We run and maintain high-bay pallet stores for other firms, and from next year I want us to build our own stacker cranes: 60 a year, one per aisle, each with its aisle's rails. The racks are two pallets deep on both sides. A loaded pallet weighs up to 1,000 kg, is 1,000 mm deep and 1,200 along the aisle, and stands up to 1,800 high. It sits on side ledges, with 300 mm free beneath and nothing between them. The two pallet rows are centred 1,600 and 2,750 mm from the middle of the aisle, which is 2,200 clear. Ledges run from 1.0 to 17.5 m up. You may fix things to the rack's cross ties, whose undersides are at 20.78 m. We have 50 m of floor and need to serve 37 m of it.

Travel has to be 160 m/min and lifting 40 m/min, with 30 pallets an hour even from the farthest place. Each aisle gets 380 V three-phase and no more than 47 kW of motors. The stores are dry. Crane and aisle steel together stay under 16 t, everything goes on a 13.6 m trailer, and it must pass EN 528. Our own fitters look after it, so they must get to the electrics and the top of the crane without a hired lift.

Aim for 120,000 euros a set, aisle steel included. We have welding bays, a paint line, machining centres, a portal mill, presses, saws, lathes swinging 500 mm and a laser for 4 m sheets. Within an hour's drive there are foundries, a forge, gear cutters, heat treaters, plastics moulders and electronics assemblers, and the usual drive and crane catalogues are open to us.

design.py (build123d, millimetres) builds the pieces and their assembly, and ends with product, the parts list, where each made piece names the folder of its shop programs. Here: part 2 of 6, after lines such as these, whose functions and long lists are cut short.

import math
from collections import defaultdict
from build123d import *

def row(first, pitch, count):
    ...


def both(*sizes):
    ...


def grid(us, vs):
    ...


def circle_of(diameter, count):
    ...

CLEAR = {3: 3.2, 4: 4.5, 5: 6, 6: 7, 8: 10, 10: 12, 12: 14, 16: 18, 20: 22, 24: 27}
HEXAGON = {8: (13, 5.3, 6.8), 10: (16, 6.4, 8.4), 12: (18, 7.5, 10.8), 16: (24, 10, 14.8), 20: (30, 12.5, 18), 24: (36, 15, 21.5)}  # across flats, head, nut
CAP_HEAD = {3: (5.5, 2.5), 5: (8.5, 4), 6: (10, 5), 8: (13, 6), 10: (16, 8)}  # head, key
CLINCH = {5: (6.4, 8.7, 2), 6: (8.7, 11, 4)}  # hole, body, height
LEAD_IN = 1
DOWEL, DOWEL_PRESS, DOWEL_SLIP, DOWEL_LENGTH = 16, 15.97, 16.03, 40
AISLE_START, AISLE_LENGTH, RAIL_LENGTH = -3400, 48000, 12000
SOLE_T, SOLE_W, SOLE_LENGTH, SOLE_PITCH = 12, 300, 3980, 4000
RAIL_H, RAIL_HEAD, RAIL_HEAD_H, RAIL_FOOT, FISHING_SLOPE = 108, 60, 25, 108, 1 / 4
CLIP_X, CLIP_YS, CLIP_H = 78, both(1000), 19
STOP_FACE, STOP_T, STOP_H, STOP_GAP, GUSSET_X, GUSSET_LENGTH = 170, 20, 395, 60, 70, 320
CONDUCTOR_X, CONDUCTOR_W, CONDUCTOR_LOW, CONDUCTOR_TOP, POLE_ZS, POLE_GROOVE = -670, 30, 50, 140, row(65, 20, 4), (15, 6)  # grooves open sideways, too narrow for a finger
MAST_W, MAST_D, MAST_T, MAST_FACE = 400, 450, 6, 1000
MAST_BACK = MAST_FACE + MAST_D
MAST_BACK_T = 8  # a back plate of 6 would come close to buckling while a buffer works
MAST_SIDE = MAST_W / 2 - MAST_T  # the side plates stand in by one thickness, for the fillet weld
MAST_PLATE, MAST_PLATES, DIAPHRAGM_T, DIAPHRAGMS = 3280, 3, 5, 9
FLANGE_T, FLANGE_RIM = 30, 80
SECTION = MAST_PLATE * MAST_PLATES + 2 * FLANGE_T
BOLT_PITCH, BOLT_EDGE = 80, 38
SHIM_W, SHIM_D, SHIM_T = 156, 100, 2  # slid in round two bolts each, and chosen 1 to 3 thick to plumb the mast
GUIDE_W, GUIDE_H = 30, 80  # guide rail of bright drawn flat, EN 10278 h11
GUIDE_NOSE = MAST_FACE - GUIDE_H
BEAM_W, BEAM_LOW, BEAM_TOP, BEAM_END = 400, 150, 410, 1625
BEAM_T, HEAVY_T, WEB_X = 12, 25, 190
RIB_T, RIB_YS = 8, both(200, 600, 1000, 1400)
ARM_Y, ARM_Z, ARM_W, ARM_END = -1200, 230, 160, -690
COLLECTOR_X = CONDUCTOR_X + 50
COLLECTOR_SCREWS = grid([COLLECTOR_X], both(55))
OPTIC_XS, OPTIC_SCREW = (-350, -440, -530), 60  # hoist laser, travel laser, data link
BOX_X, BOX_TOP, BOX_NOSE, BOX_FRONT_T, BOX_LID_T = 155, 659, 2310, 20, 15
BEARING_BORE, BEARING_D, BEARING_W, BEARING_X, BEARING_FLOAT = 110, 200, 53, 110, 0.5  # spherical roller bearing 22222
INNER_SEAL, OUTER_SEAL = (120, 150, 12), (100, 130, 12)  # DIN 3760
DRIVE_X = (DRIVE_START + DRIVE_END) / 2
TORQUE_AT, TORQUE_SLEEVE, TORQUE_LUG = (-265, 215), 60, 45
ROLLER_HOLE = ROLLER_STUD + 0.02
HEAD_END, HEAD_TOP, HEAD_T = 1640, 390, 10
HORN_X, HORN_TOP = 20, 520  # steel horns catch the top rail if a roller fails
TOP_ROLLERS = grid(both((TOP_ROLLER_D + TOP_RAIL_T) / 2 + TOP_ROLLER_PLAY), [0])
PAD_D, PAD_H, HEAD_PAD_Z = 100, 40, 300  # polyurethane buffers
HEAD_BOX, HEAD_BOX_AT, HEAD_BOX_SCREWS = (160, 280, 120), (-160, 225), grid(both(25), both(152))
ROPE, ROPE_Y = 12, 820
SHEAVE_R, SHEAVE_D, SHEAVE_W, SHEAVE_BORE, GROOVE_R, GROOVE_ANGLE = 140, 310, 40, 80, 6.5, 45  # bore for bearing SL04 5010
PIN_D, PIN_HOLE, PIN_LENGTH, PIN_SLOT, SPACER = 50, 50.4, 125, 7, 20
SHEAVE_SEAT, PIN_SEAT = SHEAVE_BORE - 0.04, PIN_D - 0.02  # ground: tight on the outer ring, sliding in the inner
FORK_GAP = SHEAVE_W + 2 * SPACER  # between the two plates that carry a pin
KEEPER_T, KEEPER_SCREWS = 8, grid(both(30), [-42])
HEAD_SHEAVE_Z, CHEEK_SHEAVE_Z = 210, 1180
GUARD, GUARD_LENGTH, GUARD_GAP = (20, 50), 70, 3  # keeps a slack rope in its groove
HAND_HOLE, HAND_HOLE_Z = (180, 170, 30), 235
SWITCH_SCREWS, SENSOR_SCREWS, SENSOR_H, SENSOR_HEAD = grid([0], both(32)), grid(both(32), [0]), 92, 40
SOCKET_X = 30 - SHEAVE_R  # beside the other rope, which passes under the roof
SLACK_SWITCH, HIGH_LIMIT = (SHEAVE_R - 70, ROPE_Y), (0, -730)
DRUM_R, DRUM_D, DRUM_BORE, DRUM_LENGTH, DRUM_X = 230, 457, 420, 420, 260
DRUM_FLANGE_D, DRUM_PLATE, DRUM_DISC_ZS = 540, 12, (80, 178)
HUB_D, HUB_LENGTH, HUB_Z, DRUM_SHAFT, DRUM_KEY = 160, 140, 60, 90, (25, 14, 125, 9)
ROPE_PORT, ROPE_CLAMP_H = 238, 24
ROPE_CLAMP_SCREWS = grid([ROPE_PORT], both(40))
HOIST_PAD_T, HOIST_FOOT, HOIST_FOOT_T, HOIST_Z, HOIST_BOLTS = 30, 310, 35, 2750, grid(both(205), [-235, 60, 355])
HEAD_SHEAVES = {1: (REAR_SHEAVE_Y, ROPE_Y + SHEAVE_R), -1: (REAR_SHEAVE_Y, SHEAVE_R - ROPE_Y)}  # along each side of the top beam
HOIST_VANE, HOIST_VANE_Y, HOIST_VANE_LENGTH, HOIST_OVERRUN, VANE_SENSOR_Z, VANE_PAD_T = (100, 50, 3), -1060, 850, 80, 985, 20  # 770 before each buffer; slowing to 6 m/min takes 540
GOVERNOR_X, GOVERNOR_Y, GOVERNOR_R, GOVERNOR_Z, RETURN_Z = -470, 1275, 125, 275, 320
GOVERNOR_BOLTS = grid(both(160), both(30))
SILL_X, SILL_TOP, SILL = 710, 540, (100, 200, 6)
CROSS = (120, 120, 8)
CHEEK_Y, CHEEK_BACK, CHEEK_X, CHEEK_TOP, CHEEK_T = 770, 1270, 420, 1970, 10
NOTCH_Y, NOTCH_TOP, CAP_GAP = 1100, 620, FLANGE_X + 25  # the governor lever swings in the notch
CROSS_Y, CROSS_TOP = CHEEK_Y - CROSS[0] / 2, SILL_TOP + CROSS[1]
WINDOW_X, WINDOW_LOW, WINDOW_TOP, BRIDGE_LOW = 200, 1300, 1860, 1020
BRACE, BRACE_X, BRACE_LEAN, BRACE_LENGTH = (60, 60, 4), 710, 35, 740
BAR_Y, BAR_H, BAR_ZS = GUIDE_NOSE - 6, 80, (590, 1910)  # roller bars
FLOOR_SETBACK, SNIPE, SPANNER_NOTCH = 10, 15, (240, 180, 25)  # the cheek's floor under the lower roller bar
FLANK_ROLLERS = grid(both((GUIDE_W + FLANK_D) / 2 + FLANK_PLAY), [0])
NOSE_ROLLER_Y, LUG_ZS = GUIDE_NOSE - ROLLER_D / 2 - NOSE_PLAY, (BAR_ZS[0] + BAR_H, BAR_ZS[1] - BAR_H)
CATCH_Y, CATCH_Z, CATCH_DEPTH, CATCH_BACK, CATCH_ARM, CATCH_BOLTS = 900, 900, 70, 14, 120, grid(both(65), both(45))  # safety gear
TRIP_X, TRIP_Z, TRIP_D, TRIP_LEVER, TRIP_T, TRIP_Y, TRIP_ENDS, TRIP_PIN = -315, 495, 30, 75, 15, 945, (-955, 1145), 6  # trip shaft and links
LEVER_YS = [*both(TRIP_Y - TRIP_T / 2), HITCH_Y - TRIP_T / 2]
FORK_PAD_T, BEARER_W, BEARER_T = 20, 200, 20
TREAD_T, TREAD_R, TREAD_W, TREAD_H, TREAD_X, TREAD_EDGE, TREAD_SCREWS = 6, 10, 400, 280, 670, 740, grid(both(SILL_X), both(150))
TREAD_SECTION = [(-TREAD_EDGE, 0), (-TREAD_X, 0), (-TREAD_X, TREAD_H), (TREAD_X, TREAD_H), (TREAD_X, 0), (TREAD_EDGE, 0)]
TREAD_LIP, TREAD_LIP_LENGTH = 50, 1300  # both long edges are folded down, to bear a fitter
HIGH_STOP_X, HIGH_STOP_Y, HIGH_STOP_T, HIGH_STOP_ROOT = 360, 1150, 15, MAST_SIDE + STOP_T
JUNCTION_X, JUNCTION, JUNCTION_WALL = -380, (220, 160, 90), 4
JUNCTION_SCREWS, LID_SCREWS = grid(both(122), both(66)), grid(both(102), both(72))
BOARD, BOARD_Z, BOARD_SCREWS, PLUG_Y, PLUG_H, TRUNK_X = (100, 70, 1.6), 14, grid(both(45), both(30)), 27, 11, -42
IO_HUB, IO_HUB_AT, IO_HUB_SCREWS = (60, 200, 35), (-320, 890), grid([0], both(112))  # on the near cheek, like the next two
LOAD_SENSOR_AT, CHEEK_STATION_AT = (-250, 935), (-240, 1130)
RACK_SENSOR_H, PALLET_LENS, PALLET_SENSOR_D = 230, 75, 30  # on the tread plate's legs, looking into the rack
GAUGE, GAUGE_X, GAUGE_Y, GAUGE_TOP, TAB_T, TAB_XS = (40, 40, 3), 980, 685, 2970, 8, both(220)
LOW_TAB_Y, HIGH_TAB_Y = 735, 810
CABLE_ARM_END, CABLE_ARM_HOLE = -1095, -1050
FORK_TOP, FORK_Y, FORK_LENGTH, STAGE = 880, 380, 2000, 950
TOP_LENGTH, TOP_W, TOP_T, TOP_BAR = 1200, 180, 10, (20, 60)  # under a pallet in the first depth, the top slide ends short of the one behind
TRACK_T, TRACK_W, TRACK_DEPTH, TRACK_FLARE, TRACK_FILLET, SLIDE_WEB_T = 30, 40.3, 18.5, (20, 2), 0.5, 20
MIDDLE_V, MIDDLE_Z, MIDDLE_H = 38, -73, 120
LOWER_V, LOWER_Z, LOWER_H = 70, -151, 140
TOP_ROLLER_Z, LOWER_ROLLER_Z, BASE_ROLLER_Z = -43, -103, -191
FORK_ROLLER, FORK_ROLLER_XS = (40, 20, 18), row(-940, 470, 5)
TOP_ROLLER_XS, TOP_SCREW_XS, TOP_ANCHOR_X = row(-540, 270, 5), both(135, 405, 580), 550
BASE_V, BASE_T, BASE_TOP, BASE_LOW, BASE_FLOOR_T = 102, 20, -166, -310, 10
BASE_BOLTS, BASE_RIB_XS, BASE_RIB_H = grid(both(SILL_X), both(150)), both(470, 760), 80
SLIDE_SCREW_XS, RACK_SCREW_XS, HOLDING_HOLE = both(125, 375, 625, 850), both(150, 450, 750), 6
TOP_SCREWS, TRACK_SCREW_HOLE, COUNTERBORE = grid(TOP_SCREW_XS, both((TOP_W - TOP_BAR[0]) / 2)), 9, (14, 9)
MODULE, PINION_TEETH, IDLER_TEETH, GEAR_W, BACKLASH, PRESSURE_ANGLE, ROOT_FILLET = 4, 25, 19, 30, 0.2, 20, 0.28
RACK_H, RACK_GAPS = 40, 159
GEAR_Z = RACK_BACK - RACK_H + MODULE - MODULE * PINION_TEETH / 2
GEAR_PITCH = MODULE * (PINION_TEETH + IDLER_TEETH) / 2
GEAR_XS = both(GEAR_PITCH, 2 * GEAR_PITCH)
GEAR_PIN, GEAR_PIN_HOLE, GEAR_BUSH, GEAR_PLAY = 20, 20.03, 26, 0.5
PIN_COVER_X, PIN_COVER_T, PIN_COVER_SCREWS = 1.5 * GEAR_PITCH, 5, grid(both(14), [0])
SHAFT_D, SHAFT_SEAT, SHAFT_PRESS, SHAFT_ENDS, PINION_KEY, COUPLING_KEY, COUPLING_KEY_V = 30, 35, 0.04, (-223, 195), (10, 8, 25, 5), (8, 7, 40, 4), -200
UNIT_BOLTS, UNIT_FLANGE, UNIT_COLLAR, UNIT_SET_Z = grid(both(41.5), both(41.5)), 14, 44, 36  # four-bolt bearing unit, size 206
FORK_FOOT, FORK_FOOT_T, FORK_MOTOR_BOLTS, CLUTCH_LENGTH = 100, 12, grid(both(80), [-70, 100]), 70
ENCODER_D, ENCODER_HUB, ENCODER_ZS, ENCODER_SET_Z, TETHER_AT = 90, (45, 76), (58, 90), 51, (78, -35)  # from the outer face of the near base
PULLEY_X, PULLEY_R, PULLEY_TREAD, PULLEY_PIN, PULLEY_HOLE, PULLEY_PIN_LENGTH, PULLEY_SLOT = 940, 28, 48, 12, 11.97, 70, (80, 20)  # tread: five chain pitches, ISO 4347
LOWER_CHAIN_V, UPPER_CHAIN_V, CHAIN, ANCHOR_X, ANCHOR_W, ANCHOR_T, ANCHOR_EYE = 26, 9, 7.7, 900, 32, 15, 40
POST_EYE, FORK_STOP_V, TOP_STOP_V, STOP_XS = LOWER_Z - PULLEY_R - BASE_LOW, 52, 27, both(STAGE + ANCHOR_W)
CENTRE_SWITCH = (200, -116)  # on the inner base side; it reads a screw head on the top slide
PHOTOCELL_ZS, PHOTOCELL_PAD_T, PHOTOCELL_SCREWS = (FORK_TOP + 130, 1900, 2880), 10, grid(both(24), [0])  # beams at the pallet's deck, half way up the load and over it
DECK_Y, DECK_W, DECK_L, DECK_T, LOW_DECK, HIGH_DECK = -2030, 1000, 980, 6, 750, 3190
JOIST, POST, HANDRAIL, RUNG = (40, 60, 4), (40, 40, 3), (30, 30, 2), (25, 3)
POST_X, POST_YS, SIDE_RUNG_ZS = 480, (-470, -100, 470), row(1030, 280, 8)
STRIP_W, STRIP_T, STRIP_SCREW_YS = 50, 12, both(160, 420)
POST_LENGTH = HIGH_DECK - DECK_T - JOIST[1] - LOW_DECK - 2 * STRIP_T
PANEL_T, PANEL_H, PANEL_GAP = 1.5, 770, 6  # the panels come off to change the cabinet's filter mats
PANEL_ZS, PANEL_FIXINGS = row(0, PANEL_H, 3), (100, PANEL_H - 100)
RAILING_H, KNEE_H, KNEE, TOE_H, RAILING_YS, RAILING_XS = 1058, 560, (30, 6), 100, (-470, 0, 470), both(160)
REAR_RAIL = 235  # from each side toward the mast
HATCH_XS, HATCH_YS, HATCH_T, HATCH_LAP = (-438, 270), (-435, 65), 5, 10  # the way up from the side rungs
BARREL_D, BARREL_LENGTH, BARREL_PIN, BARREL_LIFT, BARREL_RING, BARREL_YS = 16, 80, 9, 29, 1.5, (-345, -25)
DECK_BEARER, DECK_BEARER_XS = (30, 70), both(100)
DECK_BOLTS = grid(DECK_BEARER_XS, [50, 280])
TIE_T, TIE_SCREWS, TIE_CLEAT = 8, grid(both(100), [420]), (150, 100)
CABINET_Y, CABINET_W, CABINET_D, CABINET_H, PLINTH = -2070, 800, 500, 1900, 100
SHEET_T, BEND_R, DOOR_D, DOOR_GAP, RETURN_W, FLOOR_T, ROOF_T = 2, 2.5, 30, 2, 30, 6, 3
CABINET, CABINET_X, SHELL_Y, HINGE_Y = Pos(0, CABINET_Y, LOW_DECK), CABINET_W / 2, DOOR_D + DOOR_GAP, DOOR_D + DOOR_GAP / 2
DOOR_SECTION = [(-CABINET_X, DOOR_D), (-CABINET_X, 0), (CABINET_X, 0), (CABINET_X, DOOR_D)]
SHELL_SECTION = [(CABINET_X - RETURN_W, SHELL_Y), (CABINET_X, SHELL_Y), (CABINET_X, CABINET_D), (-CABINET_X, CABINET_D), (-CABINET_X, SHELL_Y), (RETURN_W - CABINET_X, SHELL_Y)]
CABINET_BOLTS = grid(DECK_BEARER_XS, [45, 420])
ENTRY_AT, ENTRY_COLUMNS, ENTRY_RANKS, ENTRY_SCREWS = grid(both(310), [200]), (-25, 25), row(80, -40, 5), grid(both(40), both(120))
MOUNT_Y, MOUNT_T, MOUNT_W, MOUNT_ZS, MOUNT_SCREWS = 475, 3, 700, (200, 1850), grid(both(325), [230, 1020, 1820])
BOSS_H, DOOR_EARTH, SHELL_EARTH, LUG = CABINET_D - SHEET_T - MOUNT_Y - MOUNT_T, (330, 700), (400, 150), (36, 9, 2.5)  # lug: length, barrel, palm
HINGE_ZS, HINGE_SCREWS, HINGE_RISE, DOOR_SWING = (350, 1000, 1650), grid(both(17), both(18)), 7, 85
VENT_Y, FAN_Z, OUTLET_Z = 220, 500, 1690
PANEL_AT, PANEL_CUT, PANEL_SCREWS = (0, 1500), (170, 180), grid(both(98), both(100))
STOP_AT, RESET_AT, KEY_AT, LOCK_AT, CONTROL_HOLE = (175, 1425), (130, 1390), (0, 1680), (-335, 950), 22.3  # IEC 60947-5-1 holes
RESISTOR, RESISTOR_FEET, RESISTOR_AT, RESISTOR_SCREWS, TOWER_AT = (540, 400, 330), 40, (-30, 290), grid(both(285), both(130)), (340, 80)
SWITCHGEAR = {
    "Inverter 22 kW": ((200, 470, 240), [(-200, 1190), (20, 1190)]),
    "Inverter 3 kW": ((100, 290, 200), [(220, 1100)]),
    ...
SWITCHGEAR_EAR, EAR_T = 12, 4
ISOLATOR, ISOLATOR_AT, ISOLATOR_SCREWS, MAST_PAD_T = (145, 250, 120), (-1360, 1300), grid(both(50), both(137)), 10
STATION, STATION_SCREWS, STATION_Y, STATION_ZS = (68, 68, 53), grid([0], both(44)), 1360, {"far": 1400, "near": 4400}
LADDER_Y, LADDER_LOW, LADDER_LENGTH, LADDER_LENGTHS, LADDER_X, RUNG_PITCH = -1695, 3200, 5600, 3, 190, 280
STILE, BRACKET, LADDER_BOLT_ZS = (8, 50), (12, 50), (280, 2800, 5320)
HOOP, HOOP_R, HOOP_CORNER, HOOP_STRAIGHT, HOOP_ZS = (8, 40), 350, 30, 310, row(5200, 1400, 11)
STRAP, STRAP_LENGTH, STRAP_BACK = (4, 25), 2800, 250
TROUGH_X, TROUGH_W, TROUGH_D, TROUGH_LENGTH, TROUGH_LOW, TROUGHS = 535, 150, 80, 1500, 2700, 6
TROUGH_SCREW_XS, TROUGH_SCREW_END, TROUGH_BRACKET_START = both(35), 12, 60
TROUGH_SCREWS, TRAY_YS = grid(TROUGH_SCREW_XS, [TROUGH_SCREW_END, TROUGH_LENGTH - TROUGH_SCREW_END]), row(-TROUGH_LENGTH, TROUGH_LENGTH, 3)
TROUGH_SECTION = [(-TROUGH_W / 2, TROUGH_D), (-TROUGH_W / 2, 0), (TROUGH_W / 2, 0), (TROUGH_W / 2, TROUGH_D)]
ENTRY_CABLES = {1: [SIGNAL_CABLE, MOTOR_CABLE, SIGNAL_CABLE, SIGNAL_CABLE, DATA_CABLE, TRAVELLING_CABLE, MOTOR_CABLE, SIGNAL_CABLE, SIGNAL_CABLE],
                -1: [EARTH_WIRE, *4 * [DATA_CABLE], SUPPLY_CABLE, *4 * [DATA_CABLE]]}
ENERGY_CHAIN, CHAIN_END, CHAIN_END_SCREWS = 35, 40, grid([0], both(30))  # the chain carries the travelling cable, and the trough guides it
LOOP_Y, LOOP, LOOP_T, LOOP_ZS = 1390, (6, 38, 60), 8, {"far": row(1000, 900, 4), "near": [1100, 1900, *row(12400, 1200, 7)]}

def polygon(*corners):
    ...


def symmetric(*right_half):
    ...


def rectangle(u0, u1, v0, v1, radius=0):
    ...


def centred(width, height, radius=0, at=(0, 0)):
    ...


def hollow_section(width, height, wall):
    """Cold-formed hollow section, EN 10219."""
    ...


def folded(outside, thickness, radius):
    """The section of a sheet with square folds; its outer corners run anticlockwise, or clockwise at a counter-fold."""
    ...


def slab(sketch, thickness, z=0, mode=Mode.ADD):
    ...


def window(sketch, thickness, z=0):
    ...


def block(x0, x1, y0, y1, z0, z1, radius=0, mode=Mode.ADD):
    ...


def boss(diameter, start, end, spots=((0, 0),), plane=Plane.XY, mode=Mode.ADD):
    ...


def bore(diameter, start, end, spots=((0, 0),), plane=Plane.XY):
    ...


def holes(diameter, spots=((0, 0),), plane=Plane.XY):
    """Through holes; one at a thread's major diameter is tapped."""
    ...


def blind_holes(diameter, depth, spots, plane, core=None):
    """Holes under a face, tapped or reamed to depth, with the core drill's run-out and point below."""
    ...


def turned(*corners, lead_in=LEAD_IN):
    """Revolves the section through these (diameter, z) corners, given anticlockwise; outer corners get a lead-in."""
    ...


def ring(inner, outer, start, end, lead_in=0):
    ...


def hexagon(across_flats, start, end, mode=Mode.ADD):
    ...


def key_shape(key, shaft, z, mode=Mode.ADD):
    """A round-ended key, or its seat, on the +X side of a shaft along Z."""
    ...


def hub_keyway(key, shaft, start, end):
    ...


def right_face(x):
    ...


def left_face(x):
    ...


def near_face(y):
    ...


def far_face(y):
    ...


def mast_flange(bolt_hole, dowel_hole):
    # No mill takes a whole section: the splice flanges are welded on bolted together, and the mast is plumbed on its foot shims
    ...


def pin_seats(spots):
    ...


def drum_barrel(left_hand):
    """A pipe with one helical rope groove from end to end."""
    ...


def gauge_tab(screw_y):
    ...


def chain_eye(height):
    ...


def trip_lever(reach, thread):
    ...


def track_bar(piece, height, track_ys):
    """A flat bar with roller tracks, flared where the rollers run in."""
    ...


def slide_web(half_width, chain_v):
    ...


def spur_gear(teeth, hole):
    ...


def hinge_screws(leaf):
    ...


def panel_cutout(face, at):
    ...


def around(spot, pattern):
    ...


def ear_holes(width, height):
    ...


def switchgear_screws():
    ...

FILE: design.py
def make_mast_diaphragm():
    with BuildPart() as piece:
        slab(rectangle(MAST_T - MAST_SIDE, MAST_SIDE - MAST_T, MAST_T, MAST_D - MAST_BACK_T), DIAPHRAGM_T)
        chamfer(piece.edges().filter_by(Axis.Z), 20)
        window(centred(260, 320, 60, (0, MAST_D / 2)), DIAPHRAGM_T)
    return piece.part


def make_foot_flange():
    with BuildPart() as piece:
        mast_flange(25, DOWEL_SLIP)
    return piece.part


def make_head_flange():
    with BuildPart() as piece:
        mast_flange(24, DOWEL_PRESS)
    return piece.part


def make_mast_shim():
    with BuildPart() as piece:
        slab(rectangle(-SHIM_W / 2, SHIM_W / 2, -SHIM_D, 0, 4), SHIM_T)
        for x in both(BOLT_PITCH / 2):
            window(centred(CLEAR[24], 2 * (SHIM_D - BOLT_EDGE) + CLEAR[24], 12, (x, -SHIM_D)), SHIM_T)
    return piece.part


def make_mast_guide_rail():
    with BuildPart() as piece:
        # The rails are lined up and welded on while a mast's two sections lie dowelled together; their joints are dressed flush
        slab(centred(GUIDE_W, GUIDE_H), SECTION / 2)
    return piece.part


def make_hoist_vane():
    with BuildPart() as piece:
        slab(hollow_section(*HOIST_VANE), HOIST_VANE_LENGTH)
    return piece.part


def make_isolator_pad():
    with BuildPart() as piece:
        slab(centred(ISOLATOR[0], ISOLATOR[1] + 56, 5), MAST_PAD_T)
        holes(5, ISOLATOR_SCREWS)
    return piece.part


def make_station_pad():
    with BuildPart() as piece:
        slab(centred(STATION[0], STATION[1] + 48, 5), MAST_PAD_T)
        holes(5, STATION_SCREWS)
    return piece.part


def make_hoist_pad():
    with BuildPart() as piece:
        slab(rectangle(-245, 245, -280, 400, 20), HOIST_PAD_T)
        window(rectangle(-130, 130, -190, 310, 40), HOIST_PAD_T)
        holes(24, HOIST_BOLTS)
    return piece.part


def make_high_stop_backing():
    with BuildPart() as piece:
        slab(rectangle(MAST_T + 10, MAST_D - MAST_T - 10, -70, 230, 10), STOP_T)
    return piece.part


def make_high_stop_bracket():
    with BuildPart() as piece:
        slab(polygon((HIGH_STOP_ROOT, -110), (CHEEK_X, -55), (CHEEK_X, 55), (HIGH_STOP_ROOT, 110)), HIGH_STOP_T)
        holes(12, [(HIGH_STOP_X, 0)])
    return piece.part


def make_high_stop_gusset():
    with BuildPart() as piece:
        slab(polygon((HIGH_STOP_ROOT, 0), (HIGH_STOP_X - 15, 0), (HIGH_STOP_X - 15, 25), (HIGH_STOP_ROOT + 15, 150), (HIGH_STOP_ROOT, 150)), RIB_T)
    return piece.part


def make_ladder_bracket():
    with BuildPart() as piece:
        slab(rectangle(LADDER_Y - STILE[1] / 2, -MAST_BACK, -BRACKET[1] / 2, BRACKET[1] / 2), BRACKET[0])
        holes(12, [(LADDER_Y, 0)])
    return piece.part


def make_trough_bracket():
    with BuildPart() as piece:
        slab(rectangle(TROUGH_BRACKET_START, TROUGH_X + TROUGH_W / 2, -BRACKET[1] / 2, BRACKET[1] / 2), BRACKET[0])
        holes(6, grid([TROUGH_X + x for x in TROUGH_SCREW_XS], both(TROUGH_SCREW_END)))
    return piece.part


def make_cable_loop():
    with BuildPart() as piece:
        start, reach, width = LOOP
        slab(rectangle(0, reach + 10, -width / 2 - 15, width / 2 + 15), LOOP_T)
        window(rectangle(start, reach, -width / 2, width / 2, 6), LOOP_T)
    return piece.part


def make_deck_tie():
    with BuildPart() as piece:
        slab(rectangle(-140, 140, 395, -MAST_BACK - DECK_Y), TIE_T)
        holes(CLEAR[8], TIE_SCREWS)
    return piece.part


def make_tie_cleat():
    with BuildPart() as piece:
        slab(centred(*TIE_CLEAT, 5), TIE_T)
    return piece.part


# ---------------------------------------------------------------- top beam, sheaves and drums
def make_top_beam_right_web():
    with BuildPart() as piece:
        slab(rectangle(-HEAD_END, HEAD_END, FLANGE_T, HEAD_TOP), HEAD_T)
        pin_seats(grid(HEAD_SHEAVES[1], [HEAD_SHEAVE_Z]))
        window(centred(*HAND_HOLE, (-ROPE_Y, HAND_HOLE_Z)), HEAD_T)
    return piece.part


def make_top_beam_left_web():
    with BuildPart() as piece:
        slab(rectangle(-HEAD_END, HEAD_END, FLANGE_T, HEAD_TOP), HEAD_T)
        pin_seats(grid(HEAD_SHEAVES[-1], [HEAD_SHEAVE_Z]))
        window(centred(*HAND_HOLE, (ROPE_Y, HAND_HOLE_Z)), HEAD_T)
        holes(10, around((GOVERNOR_Y, RETURN_Z), GOVERNOR_BOLTS))
    return piece.part


def make_top_beam_floor():
    with BuildPart() as piece:
        slab(centred(BEAM_W, 2 * MAST_FACE), HEAD_T)
        for end in (1, -1):
            holes(60, [(end * SHEAVE_R, end * ROPE_Y)])
            holes(CLEAR[20], [(end * SOCKET_X, end * ROPE_Y)])
        holes(5, around(HIGH_LIMIT, SENSOR_SCREWS) + [(end * x, end * y) for end in (1, -1) for x, y in around(SLACK_SWITCH, SWITCH_SCREWS)])
    return piece.part


def make_top_beam_roof():
    with BuildPart() as piece:
        slab(centred(BEAM_W, 2 * HEAD_END), HEAD_T)
        for side, ys in HEAD_SHEAVES.items():
            for y in ys:
                window(centred(FORK_GAP, SHEAVE_D + 20, 10, (side * SHEAVE_R, y)), HEAD_T)
    return piece.part


def make_top_beam_end():
    with BuildPart() as piece:
        roof = HEAD_TOP + HEAD_T
        slab(symmetric((BEAM_W / 2, FLANGE_T), (BEAM_W / 2, roof), (HORN_X + 100, roof), (HORN_X + 50, HORN_TOP), (HORN_X, HORN_TOP), (HORN_X, roof)), BEAM_T)
        window(centred(260, 110, 20, (0, 140)), BEAM_T)
        holes(12, [(0, HEAD_PAD_Z)])
        holes(5, around(HEAD_BOX_AT, HEAD_BOX_SCREWS))
    return piece.part


def make_sheave_bearer():
    with BuildPart() as piece:
        slab(rectangle(-110, 110, FLANGE_T, HEAD_TOP), HEAD_T)
        holes(PIN_HOLE, [(0, HEAD_SHEAVE_Z)])
    return piece.part


def make_top_roller_pad():
    with BuildPart() as piece:
        slab(centred(180, 100, 10), HEAVY_T)
        holes(20, TOP_ROLLERS)
    return piece.part


def make_rope_guard():
    with BuildPart() as piece:
        slab(centred(*GUARD), GUARD_LENGTH)
    return piece.part


def make_sheave():
    with BuildPart() as piece:
        ring(SHEAVE_SEAT, SHEAVE_D, -SHEAVE_W / 2, SHEAVE_W / 2, LEAD_IN)
        centre, flank = SHEAVE_R - ROPE / 2 + GROOVE_R, math.radians(GROOVE_ANGLE / 2)
        r, z = centre - GROOVE_R * math.sin(flank), GROOVE_R * math.cos(flank)
        mouth = z + (SHEAVE_D / 2 + 1 - r) * math.tan(flank)
        with BuildSketch(Plane.XZ):
            with BuildLine():
                Polyline((r, -z), (SHEAVE_D / 2 + 1, -mouth), (SHEAVE_D / 2 + 1, mouth), (r, z))
                ThreePointArc((r, z), (centre - GROOVE_R, 0), (r, -z))
            make_face()
        revolve(axis=Axis.Z, mode=Mode.SUBTRACT)
    return piece.part


def make_sheave_pin():
    with BuildPart() as piece:
        face = FORK_GAP / 2 + HEAD_T
        ring(0, PIN_SEAT, -face - 5, PIN_LENGTH - face - 5, LEAD_IN)
        block(-PIN_D, PIN_D, -PIN_D, PIN_SLOT - PIN_D / 2, face - 0.2, face + KEEPER_T + 0.4, mode=Mode.SUBTRACT)
    return piece.part


def make_sheave_spacer():
    with BuildPart() as piece:
        ring(PIN_D + 0.5, 60, 0, SPACER - 0.5, 0.5)
    return piece.part


def make_keeper_plate():
    with BuildPart() as piece:
        slab(rectangle(-45, 45, -58, PIN_SLOT - PIN_D / 2 - 0.3, 4), KEEPER_T)
        holes(CLEAR[8], KEEPER_SCREWS)
    return piece.part


def make_right_drum_barrel():
    with BuildPart() as piece:
        drum_barrel(left_hand=False)
    return piece.part


def make_left_drum_barrel():
    with BuildPart() as piece:
        drum_barrel(left_hand=True)
    return piece.part


def make_drum_flange():
    with BuildPart() as piece:
        ring(DRUM_BORE - 20, DRUM_FLANGE_D, 0, DRUM_PLATE)
        holes(8, ROPE_CLAMP_SCREWS)
        holes(ROPE + 4, [(ROPE_PORT, 0)])
    return piece.part


def make_drum_disc():
    with BuildPart() as piece:
        ring(HUB_D + 0.2, DRUM_BORE - 0.2, 0, DRUM_PLATE)
        holes(70, circle_of(290, 6))
    return piece.part


def make_drum_hub():
    with BuildPart() as piece:
        ring(DRUM_SHAFT, HUB_D, 0, HUB_LENGTH, LEAD_IN)
        hub_keyway(DRUM_KEY, DRUM_SHAFT, 0, HUB_LENGTH)
    return piece.part


# ---------------------------------------------------------------- carriage
def make_carriage_sill():
    with BuildPart() as piece:
        slab(hollow_section(*SILL), 2 * CHEEK_Y, -CHEEK_Y)
        bore(6, 0, -SILL[2], [(0, y) for x, y in TREAD_SCREWS if x > 0], far_face(SILL[1] / 2))
    return piece.part


def make_carriage_cross_tube():
    with BuildPart() as piece:
        reach = SILL_X + SILL[0] / 2
        slab(hollow_section(*CROSS), 2 * reach, -reach)
        bore(8, 0, -CROSS[2], grid([CROSS_Y - LOW_TAB_Y], TAB_XS), far_face(CROSS[1] / 2))
    return piece.part


def make_carriage_brace():
    with BuildPart() as piece:
        slab(hollow_section(*BRACE), BRACE_LENGTH + BRACE[0], -BRACE[0])
        split(bisect_by=Plane.XY.rotated((0, BRACE_LEAN, 0)))
    return piece.part


def make_fork_pad():
    with BuildPart() as piece:
        slab(centred(70, 350, 8), FORK_PAD_T)
        holes(12, [(0, v) for x, v in BASE_BOLTS if x > 0])
    return piece.part


def make_motor_bearer():
    with BuildPart() as piece:
        slab(centred(2 * SILL_X - SILL[0], BEARER_W), BEARER_T)
        holes(10, [(x, y) for y, x in FORK_MOTOR_BOLTS])
        holes(6, [(JUNCTION_X + x, y) for x, y in JUNCTION_SCREWS])
    return piece.part


def make_cheek_front():
    with BuildPart() as piece:
        ear, low = -TRIP_X, TRIP_Z - 58
        slab(symmetric((ear - 80, SILL_TOP), (ear - 58, low), (ear + 58, low), (CHEEK_X, SILL_TOP), (CHEEK_X, CHEEK_TOP)), CHEEK_T)
        for sill, head in ((WINDOW_LOW, WINDOW_TOP), (CATCH_Z - 110, BRIDGE_LOW - 20)):
            window(rectangle(10 - WINDOW_X, WINDOW_X - 10, sill, head, 40), CHEEK_T)
        pin_seats([(0, CHEEK_SHEAVE_Z)])
        for x in both(ear):
            holes(TRIP_D + 6, [(x, TRIP_Z)])
            holes(10, around((x, TRIP_Z), UNIT_BOLTS))
        for (x, z), screws in ((IO_HUB_AT, IO_HUB_SCREWS), (LOAD_SENSOR_AT, PHOTOCELL_SCREWS), (CHEEK_STATION_AT, STATION_SCREWS)):
            holes(5, around((-x, z), screws))
    return piece.part


def make_cheek_side():
    with BuildPart() as piece:
        slab(rectangle(CHEEK_Y + CHEEK_T, CHEEK_BACK, SILL_TOP, CHEEK_TOP), MAST_T)
        window(rectangle(NOTCH_Y, CHEEK_BACK + 20, SILL_TOP - 20, NOTCH_TOP, 12), MAST_T)
    return piece.part


def make_cheek_rib():
    with BuildPart() as piece:
        wall = CHEEK_X - MAST_T
        slab(polygon((wall - 30, NOTCH_TOP), (wall, NOTCH_TOP), (wall, CHEEK_TOP), (CAP_GAP + 5, CHEEK_TOP)), RIB_T)
    return piece.part


def make_cheek_web():
    with BuildPart() as piece:
        slab(rectangle(CHEEK_Y + CHEEK_T, BAR_Y, SILL_TOP, CHEEK_TOP), CHEEK_T)
    return piece.part


def make_cheek_floor():
    """Carries the lower flank rollers' side load from their bar to the cheek front; its corners clear the welds."""
    with BuildPart() as piece:
        front, back = CHEEK_Y + CHEEK_T, BAR_Y - FLOOR_SETBACK
        slab(symmetric((WINDOW_X - SNIPE, front), (WINDOW_X, front + SNIPE), (WINDOW_X, back)), CHEEK_T)
        window(centred(*SPANNER_NOTCH, (0, back)), CHEEK_T)  # the studs are set from below
    return piece.part


def make_cheek_cap():
    with BuildPart() as piece:
        face = MAST_FACE - 15
        slab(symmetric((CHEEK_X, CHEEK_Y), (CHEEK_X, CHEEK_BACK), (CAP_GAP, CHEEK_BACK), (CAP_GAP, face), (30, face), (30, GUIDE_NOSE - 8)), CHEEK_T)
        holes(50, grid(both(SHEAVE_R), [ROPE_Y]))
        holes(8, grid(TAB_XS, [HIGH_TAB_Y]))
        holes(5, [(-OPTIC_XS[0], -ARM_Y)])
    return piece.part


def make_sheave_bridge():
    with BuildPart() as piece:
        slab(rectangle(-WINDOW_X, WINDOW_X, BRIDGE_LOW, WINDOW_LOW), CHEEK_T)
        holes(PIN_HOLE, [(0, CHEEK_SHEAVE_Z)])
    return piece.part


def make_roller_bar():
    with BuildPart() as piece:
        slab(centred(2 * WINDOW_X, BAR_H), HEAVY_T)
        holes(ROLLER_HOLE, FLANK_ROLLERS)
    return piece.part


def make_roller_lug():
    with BuildPart() as piece:
        slab(rectangle(CHEEK_Y + CHEEK_T, BAR_Y - 3, -BAR_H / 2, BAR_H / 2), HEAVY_T)
        holes(ROLLER_HOLE, [(NOSE_ROLLER_Y, 0)])
    return piece.part


def make_safety_gear_bar():
    with BuildPart() as piece:
        slab(centred(2 * WINDOW_X, 140), HEAVY_T)
        holes(CLEAR[12], CATCH_BOLTS)
    return piece.part


def make_sensor_pad():
    with BuildPart() as piece:
        slab(centred(90, 30, 3), VANE_PAD_T)
        holes(5, SENSOR_SCREWS)
    return piece.part


def make_trip_shaft():
    with BuildPart() as piece:
        boss(TRIP_D, *TRIP_ENDS)  # bright drawn, h9
        holes(TRIP_PIN, grid([0], LEVER_YS), Plane.XZ)
    return piece.part


def make_trip_lever():
    with BuildPart() as piece:
        trip_lever(TRIP_LEVER, 8)
    return piece.part


def make_governor_lever():
    with BuildPart() as piece:
        trip_lever(TRIP_X - GOVERNOR_X, 12)
        holes(20, [(-TRIP_LEVER, 0)])  # lets a driver through to the link's screw
    return piece.part


def make_tread_plate():
    with BuildPart() as piece:
        slab(folded(TREAD_SECTION, TREAD_T, TREAD_R), TREAD_W, -TREAD_W / 2)
        top, side = TREAD_H + TREAD_T, TREAD_W / 2 + TREAD_R + TREAD_T
        lips = folded([(top - TREAD_LIP, -side), (top, -side), (top, side), (top - TREAD_LIP, side)], TREAD_T, TREAD_R)
        extrude(Plane.YZ * lips, TREAD_LIP_LENGTH / 2, both=True)
        holes(CLEAR[6], TREAD_SCREWS, Plane.XZ)
        holes(CLINCH[5][0], [(RACK_SENSOR_H, u) for u, _ in PHOTOCELL_SCREWS], Plane.YZ)
    return piece.part


def make_gauge_post():
    with BuildPart() as piece:
        slab(hollow_section(*GAUGE), GAUGE_TOP - CROSS_TOP - TAB_T)
    return piece.part


def make_gauge_bar():
    with BuildPart() as piece:
        reach = GAUGE_X - GAUGE[0] / 2
        slab(hollow_section(*GAUGE), 2 * reach, -reach)
    return piece.part


def make_photocell_pad():
    with BuildPart() as piece:
        slab(centred(70, 26, 3), PHOTOCELL_PAD_T)
        holes(5, PHOTOCELL_SCREWS)
    return piece.part


def make_gauge_tie():
    with BuildPart() as piece:
        reach = GAUGE_Y - GAUGE[0] / 2
        slab(hollow_section(*GAUGE), 2 * reach, -reach)
    return piece.part


def make_gauge_low_tab():
    with BuildPart() as piece:
        gauge_tab(LOW_TAB_Y)
    return piece.part


def make_gauge_high_tab():
    with BuildPart() as piece:
        gauge_tab(HIGH_TAB_Y)
    return piece.part


def make_cable_arm():
    with BuildPart() as piece:
        slab(rectangle(-35, 35, CABLE_ARM_END, -GAUGE_Y - GAUGE[0] / 2), BEAM_T)
        holes(25, [(0, CABLE_ARM_HOLE)])  # M25 x 1.5
        holes(5, around((0, CABLE_ARM_HOLE), CHAIN_END_SCREWS))
    return piece.part


# ---------------------------------------------------------------- telescopic forks
def make_fork_base_floor():
    with BuildPart() as piece:
        slab(centred(FORK_LENGTH, 2 * (BASE_V + BASE_T + 8)), BASE_FLOOR_T)
        for x in both(SILL_X):
            slab(centred(90, 350, 10, (x, 0)), BASE_FLOOR_T)
        for x in both(400):
            window(centred(420, 130, 40, (x, 0)), BASE_FLOOR_T)
        holes(CLEAR[12], BASE_BOLTS)
    return piece.part


def make_fork_base_side():
    with BuildPart() as piece:
        slab(rectangle(-FORK_LENGTH / 2, FORK_LENGTH / 2, BASE_LOW, BASE_TOP), BASE_T)
        holes(FORK_ROLLER[2], grid(FORK_ROLLER_XS, [BASE_ROLLER_Z]))
        holes(GEAR_PIN_HOLE, grid(GEAR_XS, [GEAR_Z]))
        for x in both(PIN_COVER_X):
            holes(6, around((x, GEAR_Z), PIN_COVER_SCREWS))
        holes(SHAFT_D + 16, [(0, GEAR_Z)])
        holes(10, [(x, GEAR_Z + z) for x, z in UNIT_BOLTS])
        holes(6, around((0, GEAR_Z), [TETHER_AT]))
        blind_holes(5, 12, around((-CENTRE_SWITCH[0], -CENTRE_SWITCH[1] - BASE_V), SENSOR_SCREWS), far_face(BASE_TOP))
    return piece.part


def make_fork_base_rib():
    with BuildPart() as piece:
        slab(rectangle(-BASE_V, BASE_V, 0, BASE_RIB_H), BASE_FLOOR_T)  # holds the sides upright and at their distance
        chamfer(piece.edges().filter_by(Axis.Z).group_by(Axis.Y)[0], 8)
    return piece.part


def make_fork_post():
    with BuildPart() as piece:
        chain_eye(POST_EYE)
    return piece.part


def make_chain_anchor():
    with BuildPart() as piece:
        chain_eye(ANCHOR_EYE)
    return piece.part


def make_lower_track_bar():
    with BuildPart() as piece:
        track_bar(piece, LOWER_H, [BASE_ROLLER_Z - LOWER_Z])
        holes(FORK_ROLLER[2], grid(FORK_ROLLER_XS, [LOWER_ROLLER_Z - LOWER_Z]))
    return piece.part


def make_middle_track_bar():
    with BuildPart() as piece:
        track_bar(piece, MIDDLE_H, [TOP_ROLLER_Z - MIDDLE_Z, LOWER_ROLLER_Z - MIDDLE_Z])
    return piece.part


def make_lower_slide_web():
    with BuildPart() as piece:
        slide_web(LOWER_V, LOWER_CHAIN_V)
        for face in (far_face(LOWER_V), near_face(-LOWER_V)):
            blind_holes(PULLEY_HOLE, PULLEY_PIN_LENGTH + 2, [(-PULLEY_X, SLIDE_WEB_T / 2)], face, core=PULLEY_PIN - 0.3)
        holes(CLEAR[8], grid(RACK_SCREW_XS, [0]))
    return piece.part


def make_middle_slide_web():
    with BuildPart() as piece:
        slide_web(MIDDLE_V, UPPER_CHAIN_V)
        holes(PULLEY_HOLE, grid(both(PULLEY_X), [SLIDE_WEB_T / 2]), Plane.XZ)
        holes(HOLDING_HOLE, grid(RACK_SCREW_XS, [0]))  # hold the web while both its edges are milled
    return piece.part


def make_top_slide_bar():
    with BuildPart() as piece:
        thickness, height = TOP_BAR
        slab(rectangle(-TOP_LENGTH / 2, TOP_LENGTH / 2, -TOP_T - height, -TOP_T), thickness)
        holes(FORK_ROLLER[2], grid(TOP_ROLLER_XS, [TOP_ROLLER_Z]))
        holes(10, [(CENTRE_SWITCH[0], TOP_ROLLER_Z)])
        blind_holes(8, 18, grid(TOP_SCREW_XS, [thickness / 2]), far_face(-TOP_T))
    return piece.part


def make_top_slide_plate():
    with BuildPart() as piece:
        slab(centred(TOP_LENGTH, TOP_W, 5), TOP_T)
        with Locations(*[(x, v, TOP_T) for x, v in TOP_SCREWS]):
            CounterSinkHole(4.5, 9, counter_sink_angle=90)
    return piece.part


def make_rack():
    with BuildPart() as piece:
        pitch, slope, end = math.pi * MODULE, math.tan(math.radians(PRESSURE_ANGLE)), FORK_LENGTH / 2
        mouth, root = pitch / 4 + BACKLASH / 2 + MODULE * slope, 2.25 * MODULE
        gap = [(-mouth, 0), (root * slope - mouth, root), (mouth - root * slope, root), (mouth, 0)]
        teeth = [(x + u, v - RACK_H) for x in row(-pitch * (RACK_GAPS // 2), pitch, RACK_GAPS) for u, v in gap]
        slab(polygon((-end, 0), (-end, -RACK_H), *teeth, (end, -RACK_H), (end, 0)), GEAR_W, -GEAR_W / 2)
        blind_holes(8, 18, grid(RACK_SCREW_XS, [0]), far_face(0))
    return piece.part


def make_drive_pinion():
    with BuildPart() as piece:
        spur_gear(PINION_TEETH, SHAFT_SEAT)
        hub_keyway(PINION_KEY, SHAFT_SEAT, -GEAR_W / 2, GEAR_W / 2)
    return piece.part


def make_outer_pinion():
    with BuildPart() as piece:
        spur_gear(PINION_TEETH, GEAR_BUSH)
    return piece.part


def make_idler_gear():
    with BuildPart() as piece:
        spur_gear(IDLER_TEETH, GEAR_BUSH)
    return piece.part

def make_pinion_shaft():
    with BuildPart() as piece:
        (start, end), face, seat = SHAFT_ENDS, GEAR_W / 2, SHAFT_SEAT + SHAFT_PRESS
        turned((0, start), (SHAFT_D, start), (SHAFT_D, -face - 10), (42, -face - 10), (42, -face), (seat, -face), (seat, face + 3), (SHAFT_D, face + 3), (SHAFT_D, end), (0, end))
        key_shape(PINION_KEY, SHAFT_SEAT, 0, Mode.SUBTRACT)
        key_shape(COUPLING_KEY, SHAFT_D, COUPLING_KEY_V, Mode.SUBTRACT)
    return piece.part


def make_gear_pin():
    with BuildPart() as piece:
        ring(0, GEAR_PIN, GEAR_PLAY - BASE_V - BASE_T, BASE_V + BASE_T - GEAR_PLAY, LEAD_IN)  # from ground shafting, h6
    return piece.part


def make_gear_pin_cover():
    with BuildPart() as piece:
        slab(centred(GEAR_PITCH + 32, 30, 4), PIN_COVER_T)
        holes(CLEAR[6], PIN_COVER_SCREWS)
    return piece.part


def make_gear_spacer():
    with BuildPart() as piece:
        ring(GEAR_PIN + 1, 28, 0, BASE_V - GEAR_W / 2 - GEAR_PLAY)
    return piece.part


# ---------------------------------------------------------------- decks, side frames, railing and ladder
def make_lower_deck_plate():
    with BuildPart() as piece:
        slab(centred(DECK_W, DECK_L, 8), DECK_T)
        shift = CABINET_Y - DECK_Y
        holes(CLEAR[10], grid(both(POST_X), STRIP_SCREW_YS))
        holes(CLEAR[10], around((0, shift), CABINET_BOLTS))
        holes(CLEAR[12], DECK_BOLTS)
        for x, y in ENTRY_AT:
            window(centred(100, 280, 10, (x, y + shift)), DECK_T)
    return piece.part


def make_upper_deck_plate():
    with BuildPart() as piece:
        slab(centred(DECK_W, DECK_L, 8), DECK_T)
        holes(CLEAR[10], grid(both(POST_X), STRIP_SCREW_YS))
        holes(CLEAR[8], TIE_SCREWS)
        window(rectangle(*HATCH_XS, *HATCH_YS, 20), DECK_T)
    return piece.part


def make_deck_hatch():
    with BuildPart() as piece:
        (left, right), (front, back) = HATCH_XS, HATCH_YS
        slab(rectangle(left - HATCH_LAP, right + HATCH_LAP, front - HATCH_LAP, back + HATCH_LAP, 15), HATCH_T)
        window(centred(30, 120, 14, (left + 50, (front + back) / 2)), HATCH_T)  # hand hold
    return piece.part


def make_deck_side_joist():
    with BuildPart() as piece:
        slab(centred(*JOIST[:2]), DECK_L, -DECK_L / 2)
        for face in (far_face(JOIST[1] / 2), near_face(-JOIST[1] / 2)):
            blind_holes(10, 18, grid([0], STRIP_SCREW_YS), face)
    return piece.part


def make_deck_cross_joist():
    with BuildPart() as piece:
        reach = POST_X - JOIST[0] / 2
        slab(hollow_section(*JOIST), 2 * reach, -reach)
    return piece.part


def make_deck_bearer():
    with BuildPart() as piece:
        reach = DECK_L / 2 - JOIST[0]
        slab(centred(*DECK_BEARER), 2 * reach, -reach)
        holes(CLEAR[12], [(0, -y) for x, y in DECK_BOLTS if x > 0], Plane.XZ)
        blind_holes(10, 18, [(0, DECK_Y - CABINET_Y - y) for x, y in CABINET_BOLTS if x > 0], far_face(DECK_BEARER[1] / 2))
    return piece.part


def make_frame_strip():
    with BuildPart() as piece:
        slab(rectangle(DECK_W / 2 - STRIP_W, DECK_W / 2, -DECK_L / 2, DECK_L / 2, 6), STRIP_T)
        holes(CLEAR[10], grid([POST_X], STRIP_SCREW_YS))
        holes(12, grid([POST_X], sorted({*POST_YS, *RAILING_YS})))  # vents of the posts
    return piece.part


def make_frame_post():
    with BuildPart() as piece:
        slab(hollow_section(*POST), POST_LENGTH)
    return piece.part


def make_panel_post():
    with BuildPart() as piece:
        slab(hollow_section(*POST), POST_LENGTH)
        bore(5, 0, -POST[2], [(0, z + up) for z, up in grid(PANEL_ZS, PANEL_FIXINGS)], right_face(POST[0] / 2))
    return piece.part


def make_frame_rung():
    with BuildPart() as piece:
        ring(RUNG[0] - 2 * RUNG[1], RUNG[0], 0, POST_YS[1] - POST_YS[0] - POST[1])
    return piece.part


def make_frame_bar():
    with BuildPart() as piece:
        slab(hollow_section(*HANDRAIL), POST_YS[2] - POST_YS[1] - POST[1])
    return piece.part


def make_frame_panel():
    with BuildPart() as piece:
        slab(rectangle(POST_YS[1] - 14, POST_YS[2] + 14, PANEL_GAP / 2, PANEL_H - PANEL_GAP / 2, 3), PANEL_T)
        holes(CLEAR[5], grid(POST_YS[1:], PANEL_FIXINGS))
    return piece.part


def make_railing_post():
    with BuildPart() as piece:
        slab(hollow_section(*HANDRAIL), RAILING_H)
    return piece.part


def make_railing_sill():
    with BuildPart() as piece:
        reach = DECK_W / 2 - STRIP_W
        slab(centred(40, STRIP_T), 2 * reach, -reach)
    return piece.part


def make_side_handrail():
    with BuildPart() as piece:
        reach = RAILING_YS[-1] + HANDRAIL[0] / 2
        slab(hollow_section(*HANDRAIL), 2 * reach, -reach)
    return piece.part


def make_front_handrail():
    with BuildPart() as piece:
        reach = POST_X - HANDRAIL[0] / 2
        slab(hollow_section(*HANDRAIL), 2 * reach, -reach)
    return piece.part


def make_rear_rail():
    with BuildPart() as piece:
        slab(hollow_section(*HANDRAIL), REAR_RAIL)
    return piece.part


def make_knee_rail():
    with BuildPart() as piece:
        slab(centred(KNEE[1], KNEE[0]), DECK_L, -DECK_L / 2)
    return piece.part


def make_toe_board():
    with BuildPart() as piece:
        slab(centred(KNEE[1], TOE_H), DECK_L, -DECK_L / 2)
    return piece.part


def make_rear_toe_board():
    with BuildPart() as piece:
        slab(centred(KNEE[1], TOE_H), REAR_RAIL)
    return piece.part


def make_ladder_stile():
    with BuildPart() as piece:
        slab(centred(*STILE), LADDER_LENGTH)
        holes(CLEAR[12], grid([0], LADDER_BOLT_ZS), Plane.YZ)
    return piece.part


def make_ladder_rung():
    with BuildPart() as piece:
        ring(RUNG[0] - 2 * RUNG[1], RUNG[0], -LADDER_X, LADDER_X)
    return piece.part


def make_cage_hoop():
    with BuildPart() as piece:
        start = LADDER_X + STILE[0]
        with BuildLine() as path:
            for side in (1, -1):
                FilletPolyline((side * start, 0), (side * HOOP_R, 0), (side * HOOP_R, -HOOP_STRAIGHT), radius=HOOP_CORNER)
            ThreePointArc((HOOP_R, -HOOP_STRAIGHT), (0, -HOOP_STRAIGHT - HOOP_R), (-HOOP_R, -HOOP_STRAIGHT))
        with BuildSketch(right_face(start)):
            Rectangle(*HOOP)
        sweep(path=path.wire())
    return piece.part


def make_cage_strap():
    with BuildPart() as piece:
        slab(centred(*STRAP), STRAP_LENGTH)
    return piece.part


def make_cable_trough():
    with BuildPart() as piece:
        slab(folded(TROUGH_SECTION, SHEET_T, BEND_R), TROUGH_LENGTH)
        holes(CLEAR[6], TROUGH_SCREWS, Plane.XZ)
    return piece.part


# ---------------------------------------------------------------- cabinet
def make_cabinet_floor():
    with BuildPart() as piece:
        slab(rectangle(-CABINET_W / 2, CABINET_W / 2, 0, CABINET_D, 4), FLOOR_T)
        holes(CLEAR[10], CABINET_BOLTS)
        holes(32, [(x, y + DECK_Y - CABINET_Y) for x, y in DECK_BOLTS])
        for x, y in ENTRY_AT:
            window(centred(90, 200, 10, (x, y)), FLOOR_T)
            holes(5, [(x + u, y + v) for u, v in ENTRY_SCREWS])
    return piece.part


def make_cabinet_shell():
    with BuildPart() as piece:
        slab(folded(SHELL_SECTION, SHEET_T, BEND_R), CABINET_H - FLOOR_T, FLOOR_T)
        bore(CLINCH[5][0], 0, -SHEET_T, hinge_screws(1), right_face(CABINET_X))
        panel_cutout(left_face(-CABINET_X), (-VENT_Y, FAN_Z))
        panel_cutout(right_face(CABINET_X), (VENT_Y, OUTLET_Z))
    return piece.part


def make_cabinet_plinth():
    with BuildPart() as piece:
        slab(folded(DOOR_SECTION, SHEET_T, BEND_R), PLINTH - DOOR_GAP - FLOOR_T, FLOOR_T)
    return piece.part


def make_cabinet_roof():
    with BuildPart() as piece:
        slab(rectangle(-CABINET_W / 2, CABINET_W / 2, 0, CABINET_D, 4), ROOF_T)
        holes(CLINCH[6][0], around(RESISTOR_AT, RESISTOR_SCREWS))
        holes(40, [RESISTOR_AT])
        holes(CONTROL_HOLE, [TOWER_AT])
    return piece.part


def make_cabinet_door():
    with BuildPart() as piece:
        slab(folded(DOOR_SECTION, SHEET_T, BEND_R), CABINET_H - PLINTH - DOOR_GAP, PLINTH)
        holes(CONTROL_HOLE, [STOP_AT, RESET_AT, KEY_AT, LOCK_AT], Plane.XZ)
        panel_cutout(near_face(0), PANEL_AT)
        bore(CLINCH[5][0], 0, -SHEET_T, hinge_screws(-1), right_face(CABINET_X))
    return piece.part


def make_mounting_boss():
    with BuildPart() as piece:
        ring(8, 40, 0, BOSS_H)
    return piece.part


def make_mounting_plate():
    with BuildPart() as piece:
        slab(rectangle(-MOUNT_W / 2, MOUNT_W / 2, *MOUNT_ZS, 5), MOUNT_T)
        holes(CLEAR[8], MOUNT_SCREWS)
        holes(CLINCH[6][0], switchgear_screws())
    return piece.part


def make_distribution_board():
    with BuildPart() as piece:
        slab(centred(*BOARD[:2]), BOARD[2])
        holes(CLEAR[3], BOARD_SCREWS)
    return piece.part


# ---------------------------------------------------------------- features of bought parts
def hex_bolt(d, length):
    boss(d, -length, 0)
    hexagon(HEXAGON[d][0], 0, HEXAGON[d][1])


def hex_nut(d):
    hexagon(HEXAGON[d][0], 0, HEXAGON[d][2])
    holes(d)


def cap_screw(d, length):
    boss(d, -length, 0)
    boss(CAP_HEAD[d][0], 0, d)
    hexagon(CAP_HEAD[d][1], 0.45 * d, d, Mode.SUBTRACT)


def clinch_nut(d):
    hole, body, height = CLINCH[d]
    boss(hole, -0.9, 0)
    boss(body, 0, height)
    holes(d)


def gearmotor(half_width, back, front, low, high, shaft, motor_d, motor_length, box_side, clutch=0):
    """Helical-bevel gear case round an output shaft along X, with the finned motor, brake cowl and encoder along +Z."""
    extrude(Plane.YZ * rectangle(back, front, low, high, 0.3 * front), half_width - 8, both=True)
    boss(shaft + 70, -half_width, half_width, plane=Plane.YZ)
    if clutch:
        boss(0.8 * motor_d, high, high + clutch)
        high += clutch
    fins, cowl, end = (high + share * motor_length for share in (0.1, 0.62, 0.93))
    boss(0.7 * motor_d, high, fins)
    boss(motor_d, fins - 20, fins)
    with BuildSketch(mode=Mode.PRIVATE) as stator:
        Circle(0.43 * motor_d)
        with PolarLocations(0.45 * motor_d, 24):
            Rectangle(0.1 * motor_d, 5)
    slab(stator.sketch, cowl - fins, fins)
    ring(0, motor_d, cowl, end, 0.06 * motor_d)
    boss(70, end, high + motor_length)
    block(-0.28 * motor_d, 0.28 * motor_d, box_side * 0.3 * motor_d, box_side * 0.75 * motor_d, fins + 20, fins + 20 + 0.55 * motor_d, 8)
    bore(shaft + 0.2, -half_width, half_width, plane=Plane.YZ)
    bore(shaft + 60.2, -30.1, 30.1, plane=Plane.YZ)


def output_wheel(shaft):
    boss(shaft + 60, -30, 30)


def rope_pedestal():
    """Flange, pedestal and grooved pulley of the governor rope."""
    reach = -GOVERNOR_X - WEB_X
    slab(centred(360, 100, 10), 15)
    holes(CLEAR[10], GOVERNOR_BOLTS)
    boss(90, 15, reach)
    rim, root = 2 * GOVERNOR_R + 10, 2 * GOVERNOR_R - 10
    turned((0, reach - 15), (rim, reach - 15), (rim, reach - 9), (root, reach - 5), (root, reach + 5), (rim, reach + 9), (rim, reach + 15), (0, reach + 15))


def lip_seal(shaft, outside, width):
    turned((shaft, 0), (outside, 0), (outside, width), (outside - 6, width), (outside - 6, 3), (shaft + 6, 3), (shaft + 6, 8), (shaft, 8), lead_in=0)


def optic():
    slab(centred(50, 2 * OPTIC_SCREW + 20, 5), EAR_T)
    holes(CLEAR[5], grid([0], both(OPTIC_SCREW)))
    slab(centred(64, 96, 6), 80, EAR_T)


def sensor_pillar(height):
    slab(centred(80, 26, 4), EAR_T)
    holes(CLEAR[5], SENSOR_SCREWS)
    slab(centred(SENSOR_HEAD, 26, 3), height)


def eared_case(size, screws, radius=6):
    """A case on a foot that stands out above and below it."""
    width, height, depth = size
    slab(centred(width, height + 40, radius), EAR_T)
    holes(CLEAR[5], screws)
    slab(centred(width, height, radius), depth)


def lid_seam(size, radius=6):
    """The joint under a case's lid, and the lid's four screw heads."""
    width, height, depth = size
    window(centred(width, height) - centred(width - 3, height - 3, radius), 1.5, 0.75 * depth)
    boss(7, depth, depth + 1.5, grid(both(width / 2 - 8), both(height / 2 - 8)))


def hinge_barrel(piece, side):
    boss(BARREL_D, side * BARREL_RING / 2, side * BARREL_LENGTH / 2, [(0, BARREL_D / 2)], far_face(0))
    fillet(piece.edges().filter_by(GeomType.CIRCLE).sort_by(lambda edge: side * edge.center().Y)[-1], 5.5)


def cable_entry(side):
    slab(centred(110, 260, 6), EAR_T)
    slab(centred(100, 210, 6), 18)
    holes(CLEAR[5], ENTRY_SCREWS)
    for (x, y), d in zip(grid(ENTRY_COLUMNS, ENTRY_RANKS), ENTRY_CABLES[side]):
        holes(d + 0.5, [(side * x, y)])


def hinge_leaf(side, *knuckles):
    block(side * 7, side * 27, -28, 28, 0, EAR_T)
    holes(CLEAR[5], [(u, v) for u, v in HINGE_SCREWS if side * u > 0])
    for start, end in knuckles:
        block(0, side * 7, start, end, 0, EAR_T)
        boss(12, start, end, [(0, HINGE_RISE)], far_face(0))


def heat_sink(name):
    """Air channels between the fins on an inverter's back."""
    width, height, depth = SWITCHGEAR[name][0]
    for u in row(10 - width / 2, 10, width // 10 - 1):
        window(centred(7, height, at=(u, 0)), 0.35 * depth, 10)


def switchgear(name):
    width, height, depth = SWITCHGEAR[name][0]
    slab(centred(width, height + 4 * SWITCHGEAR_EAR, 2), EAR_T)
    holes(CLEAR[6], ear_holes(width, height))
    slab(centred(width, height, 2), 0.8 * depth)
    slab(centred(width - 4, 0.6 * height, 2), depth)


def filter_grille(depth):
    """Louvred frame outside the wall, and the open duct behind it."""
    width, height = PANEL_CUT
    slab(centred(220, 230, 8), 14)
    slab(centred(width - 2, height - 2, 4), depth, -depth)
    window(centred(width - 12, height - 12, 4), depth + 8, -depth)
    for v in row(-70, 20, 8):
        window(centred(width - 20, 13, 3, (0, v)), 14)
    bore(5, 0, 12, PANEL_SCREWS)


def panel_barrel(depth):
    """Collar and M22 barrel of a control in the door."""
    boss(30, 0, 10)
    boss(22, -14, 0)
    boss(20, -depth, -14)


# ---------------------------------------------------------------- bought parts: aisle and travel
def make_floor_rail():
    with BuildPart() as piece:
        foot, head = RAIL_FOOT / 2, RAIL_HEAD / 2
        slab(symmetric((foot, 0), (foot, 8), (40, 8), (6, 20), (6, 77), (head, RAIL_H - RAIL_HEAD_H), (head, RAIL_H - 3), (head - 3, RAIL_H)), RAIL_LENGTH)
    return piece.part


def make_rail_clip():
    with BuildPart() as piece:
        toe = RAIL_FOOT / 2 - CLIP_X
        block(toe, 26, -30, 30, 3, CLIP_H)
        block(16, 26, -30, 30, 0, 3)  # the heel; the bolt draws the toe onto the rail's foot
        block(toe - 12, toe, -30, 30, 8, CLIP_H)
        holes(CLEAR[12])
    return piece.part


def make_conductor_rail():
    with BuildPart() as piece:
        depth, width = POLE_GROOVE
        block(-CONDUCTOR_W / 2, CONDUCTOR_W / 2, CONDUCTOR_LOW, CONDUCTOR_TOP, 0, SOLE_PITCH)
        for level in POLE_ZS:
            window(centred(depth, width, at=((CONDUCTOR_W - depth) / 2, level)), SOLE_PITCH)
        for z in CLIP_YS:
            slab(symmetric((60, 0), (60, 6), (12, 6), (12, CONDUCTOR_LOW)), 50, SOLE_PITCH / 2 + z)
    return piece.part


def make_current_collector():
    with BuildPart() as piece:
        depth, width = POLE_GROOVE
        block(-25, 25, -75, 75, -50, 0, 5)
        block(-20, 10, -60, 60, CONDUCTOR_LOW - ARM_Z, -50)
        for level in POLE_ZS:
            block(CONDUCTOR_X + CONDUCTOR_W / 2 - depth - COLLECTOR_X + 0.1, -20, -45, 45, level - ARM_Z - width / 2 + 0.5, level - ARM_Z + width / 2 - 0.5)
        bore(8, 0, -20, [(0, y) for _, y in COLLECTOR_SCREWS])
    return piece.part


def make_aisle_reflector():
    with BuildPart() as piece:
        slab(centred(200, 120, 8), 8)
        slab(centred(40, 40), 200)
        block(-100, 100, -20, 20, 190, 390)
    return piece.part


def make_wheel_bearing_inner_ring():
    with BuildPart() as piece:
        turned((BEARING_BORE, 0), (128, 0), (128, 4), (177.8, 4), (177.8, BEARING_W - 4), (128, BEARING_W - 4), (128, BEARING_W), (BEARING_BORE, BEARING_W))
    return piece.part


def make_wheel_bearing_outer_ring():
    with BuildPart() as piece:
        ring(178, BEARING_D, 0, BEARING_W, LEAD_IN)
    return piece.part


def make_inner_shaft_seal():
    with BuildPart() as piece:
        lip_seal(*INNER_SEAL)
    return piece.part


def make_outer_shaft_seal():
    with BuildPart() as piece:
        lip_seal(*OUTER_SEAL)
    return piece.part


def make_grease_nipple():
    with BuildPart() as piece:
        boss(10, -6, 0)
        hexagon(11, 0, 13)
        boss(5, 0, 11, [(0, 8.5)], far_face(0))
        boss(6.5, 11, 14, [(0, 8.5)], far_face(0))
    return piece.part


def make_travel_gear_motor():
    with BuildPart() as piece:
        gearmotor(140, -190, 190, -200, 330, 110, 350, 900, -1)
        y, z = TORQUE_AT
        lug = BOX_X + TORQUE_SLEEVE - DRIVE_X
        extrude(right_face(lug) * rectangle(y - 45, -120, z - 45, z + 45, 40), TORQUE_LUG)  # torque arm with its rubber bush
        holes(25, [TORQUE_AT], Plane.YZ)
    return piece.part
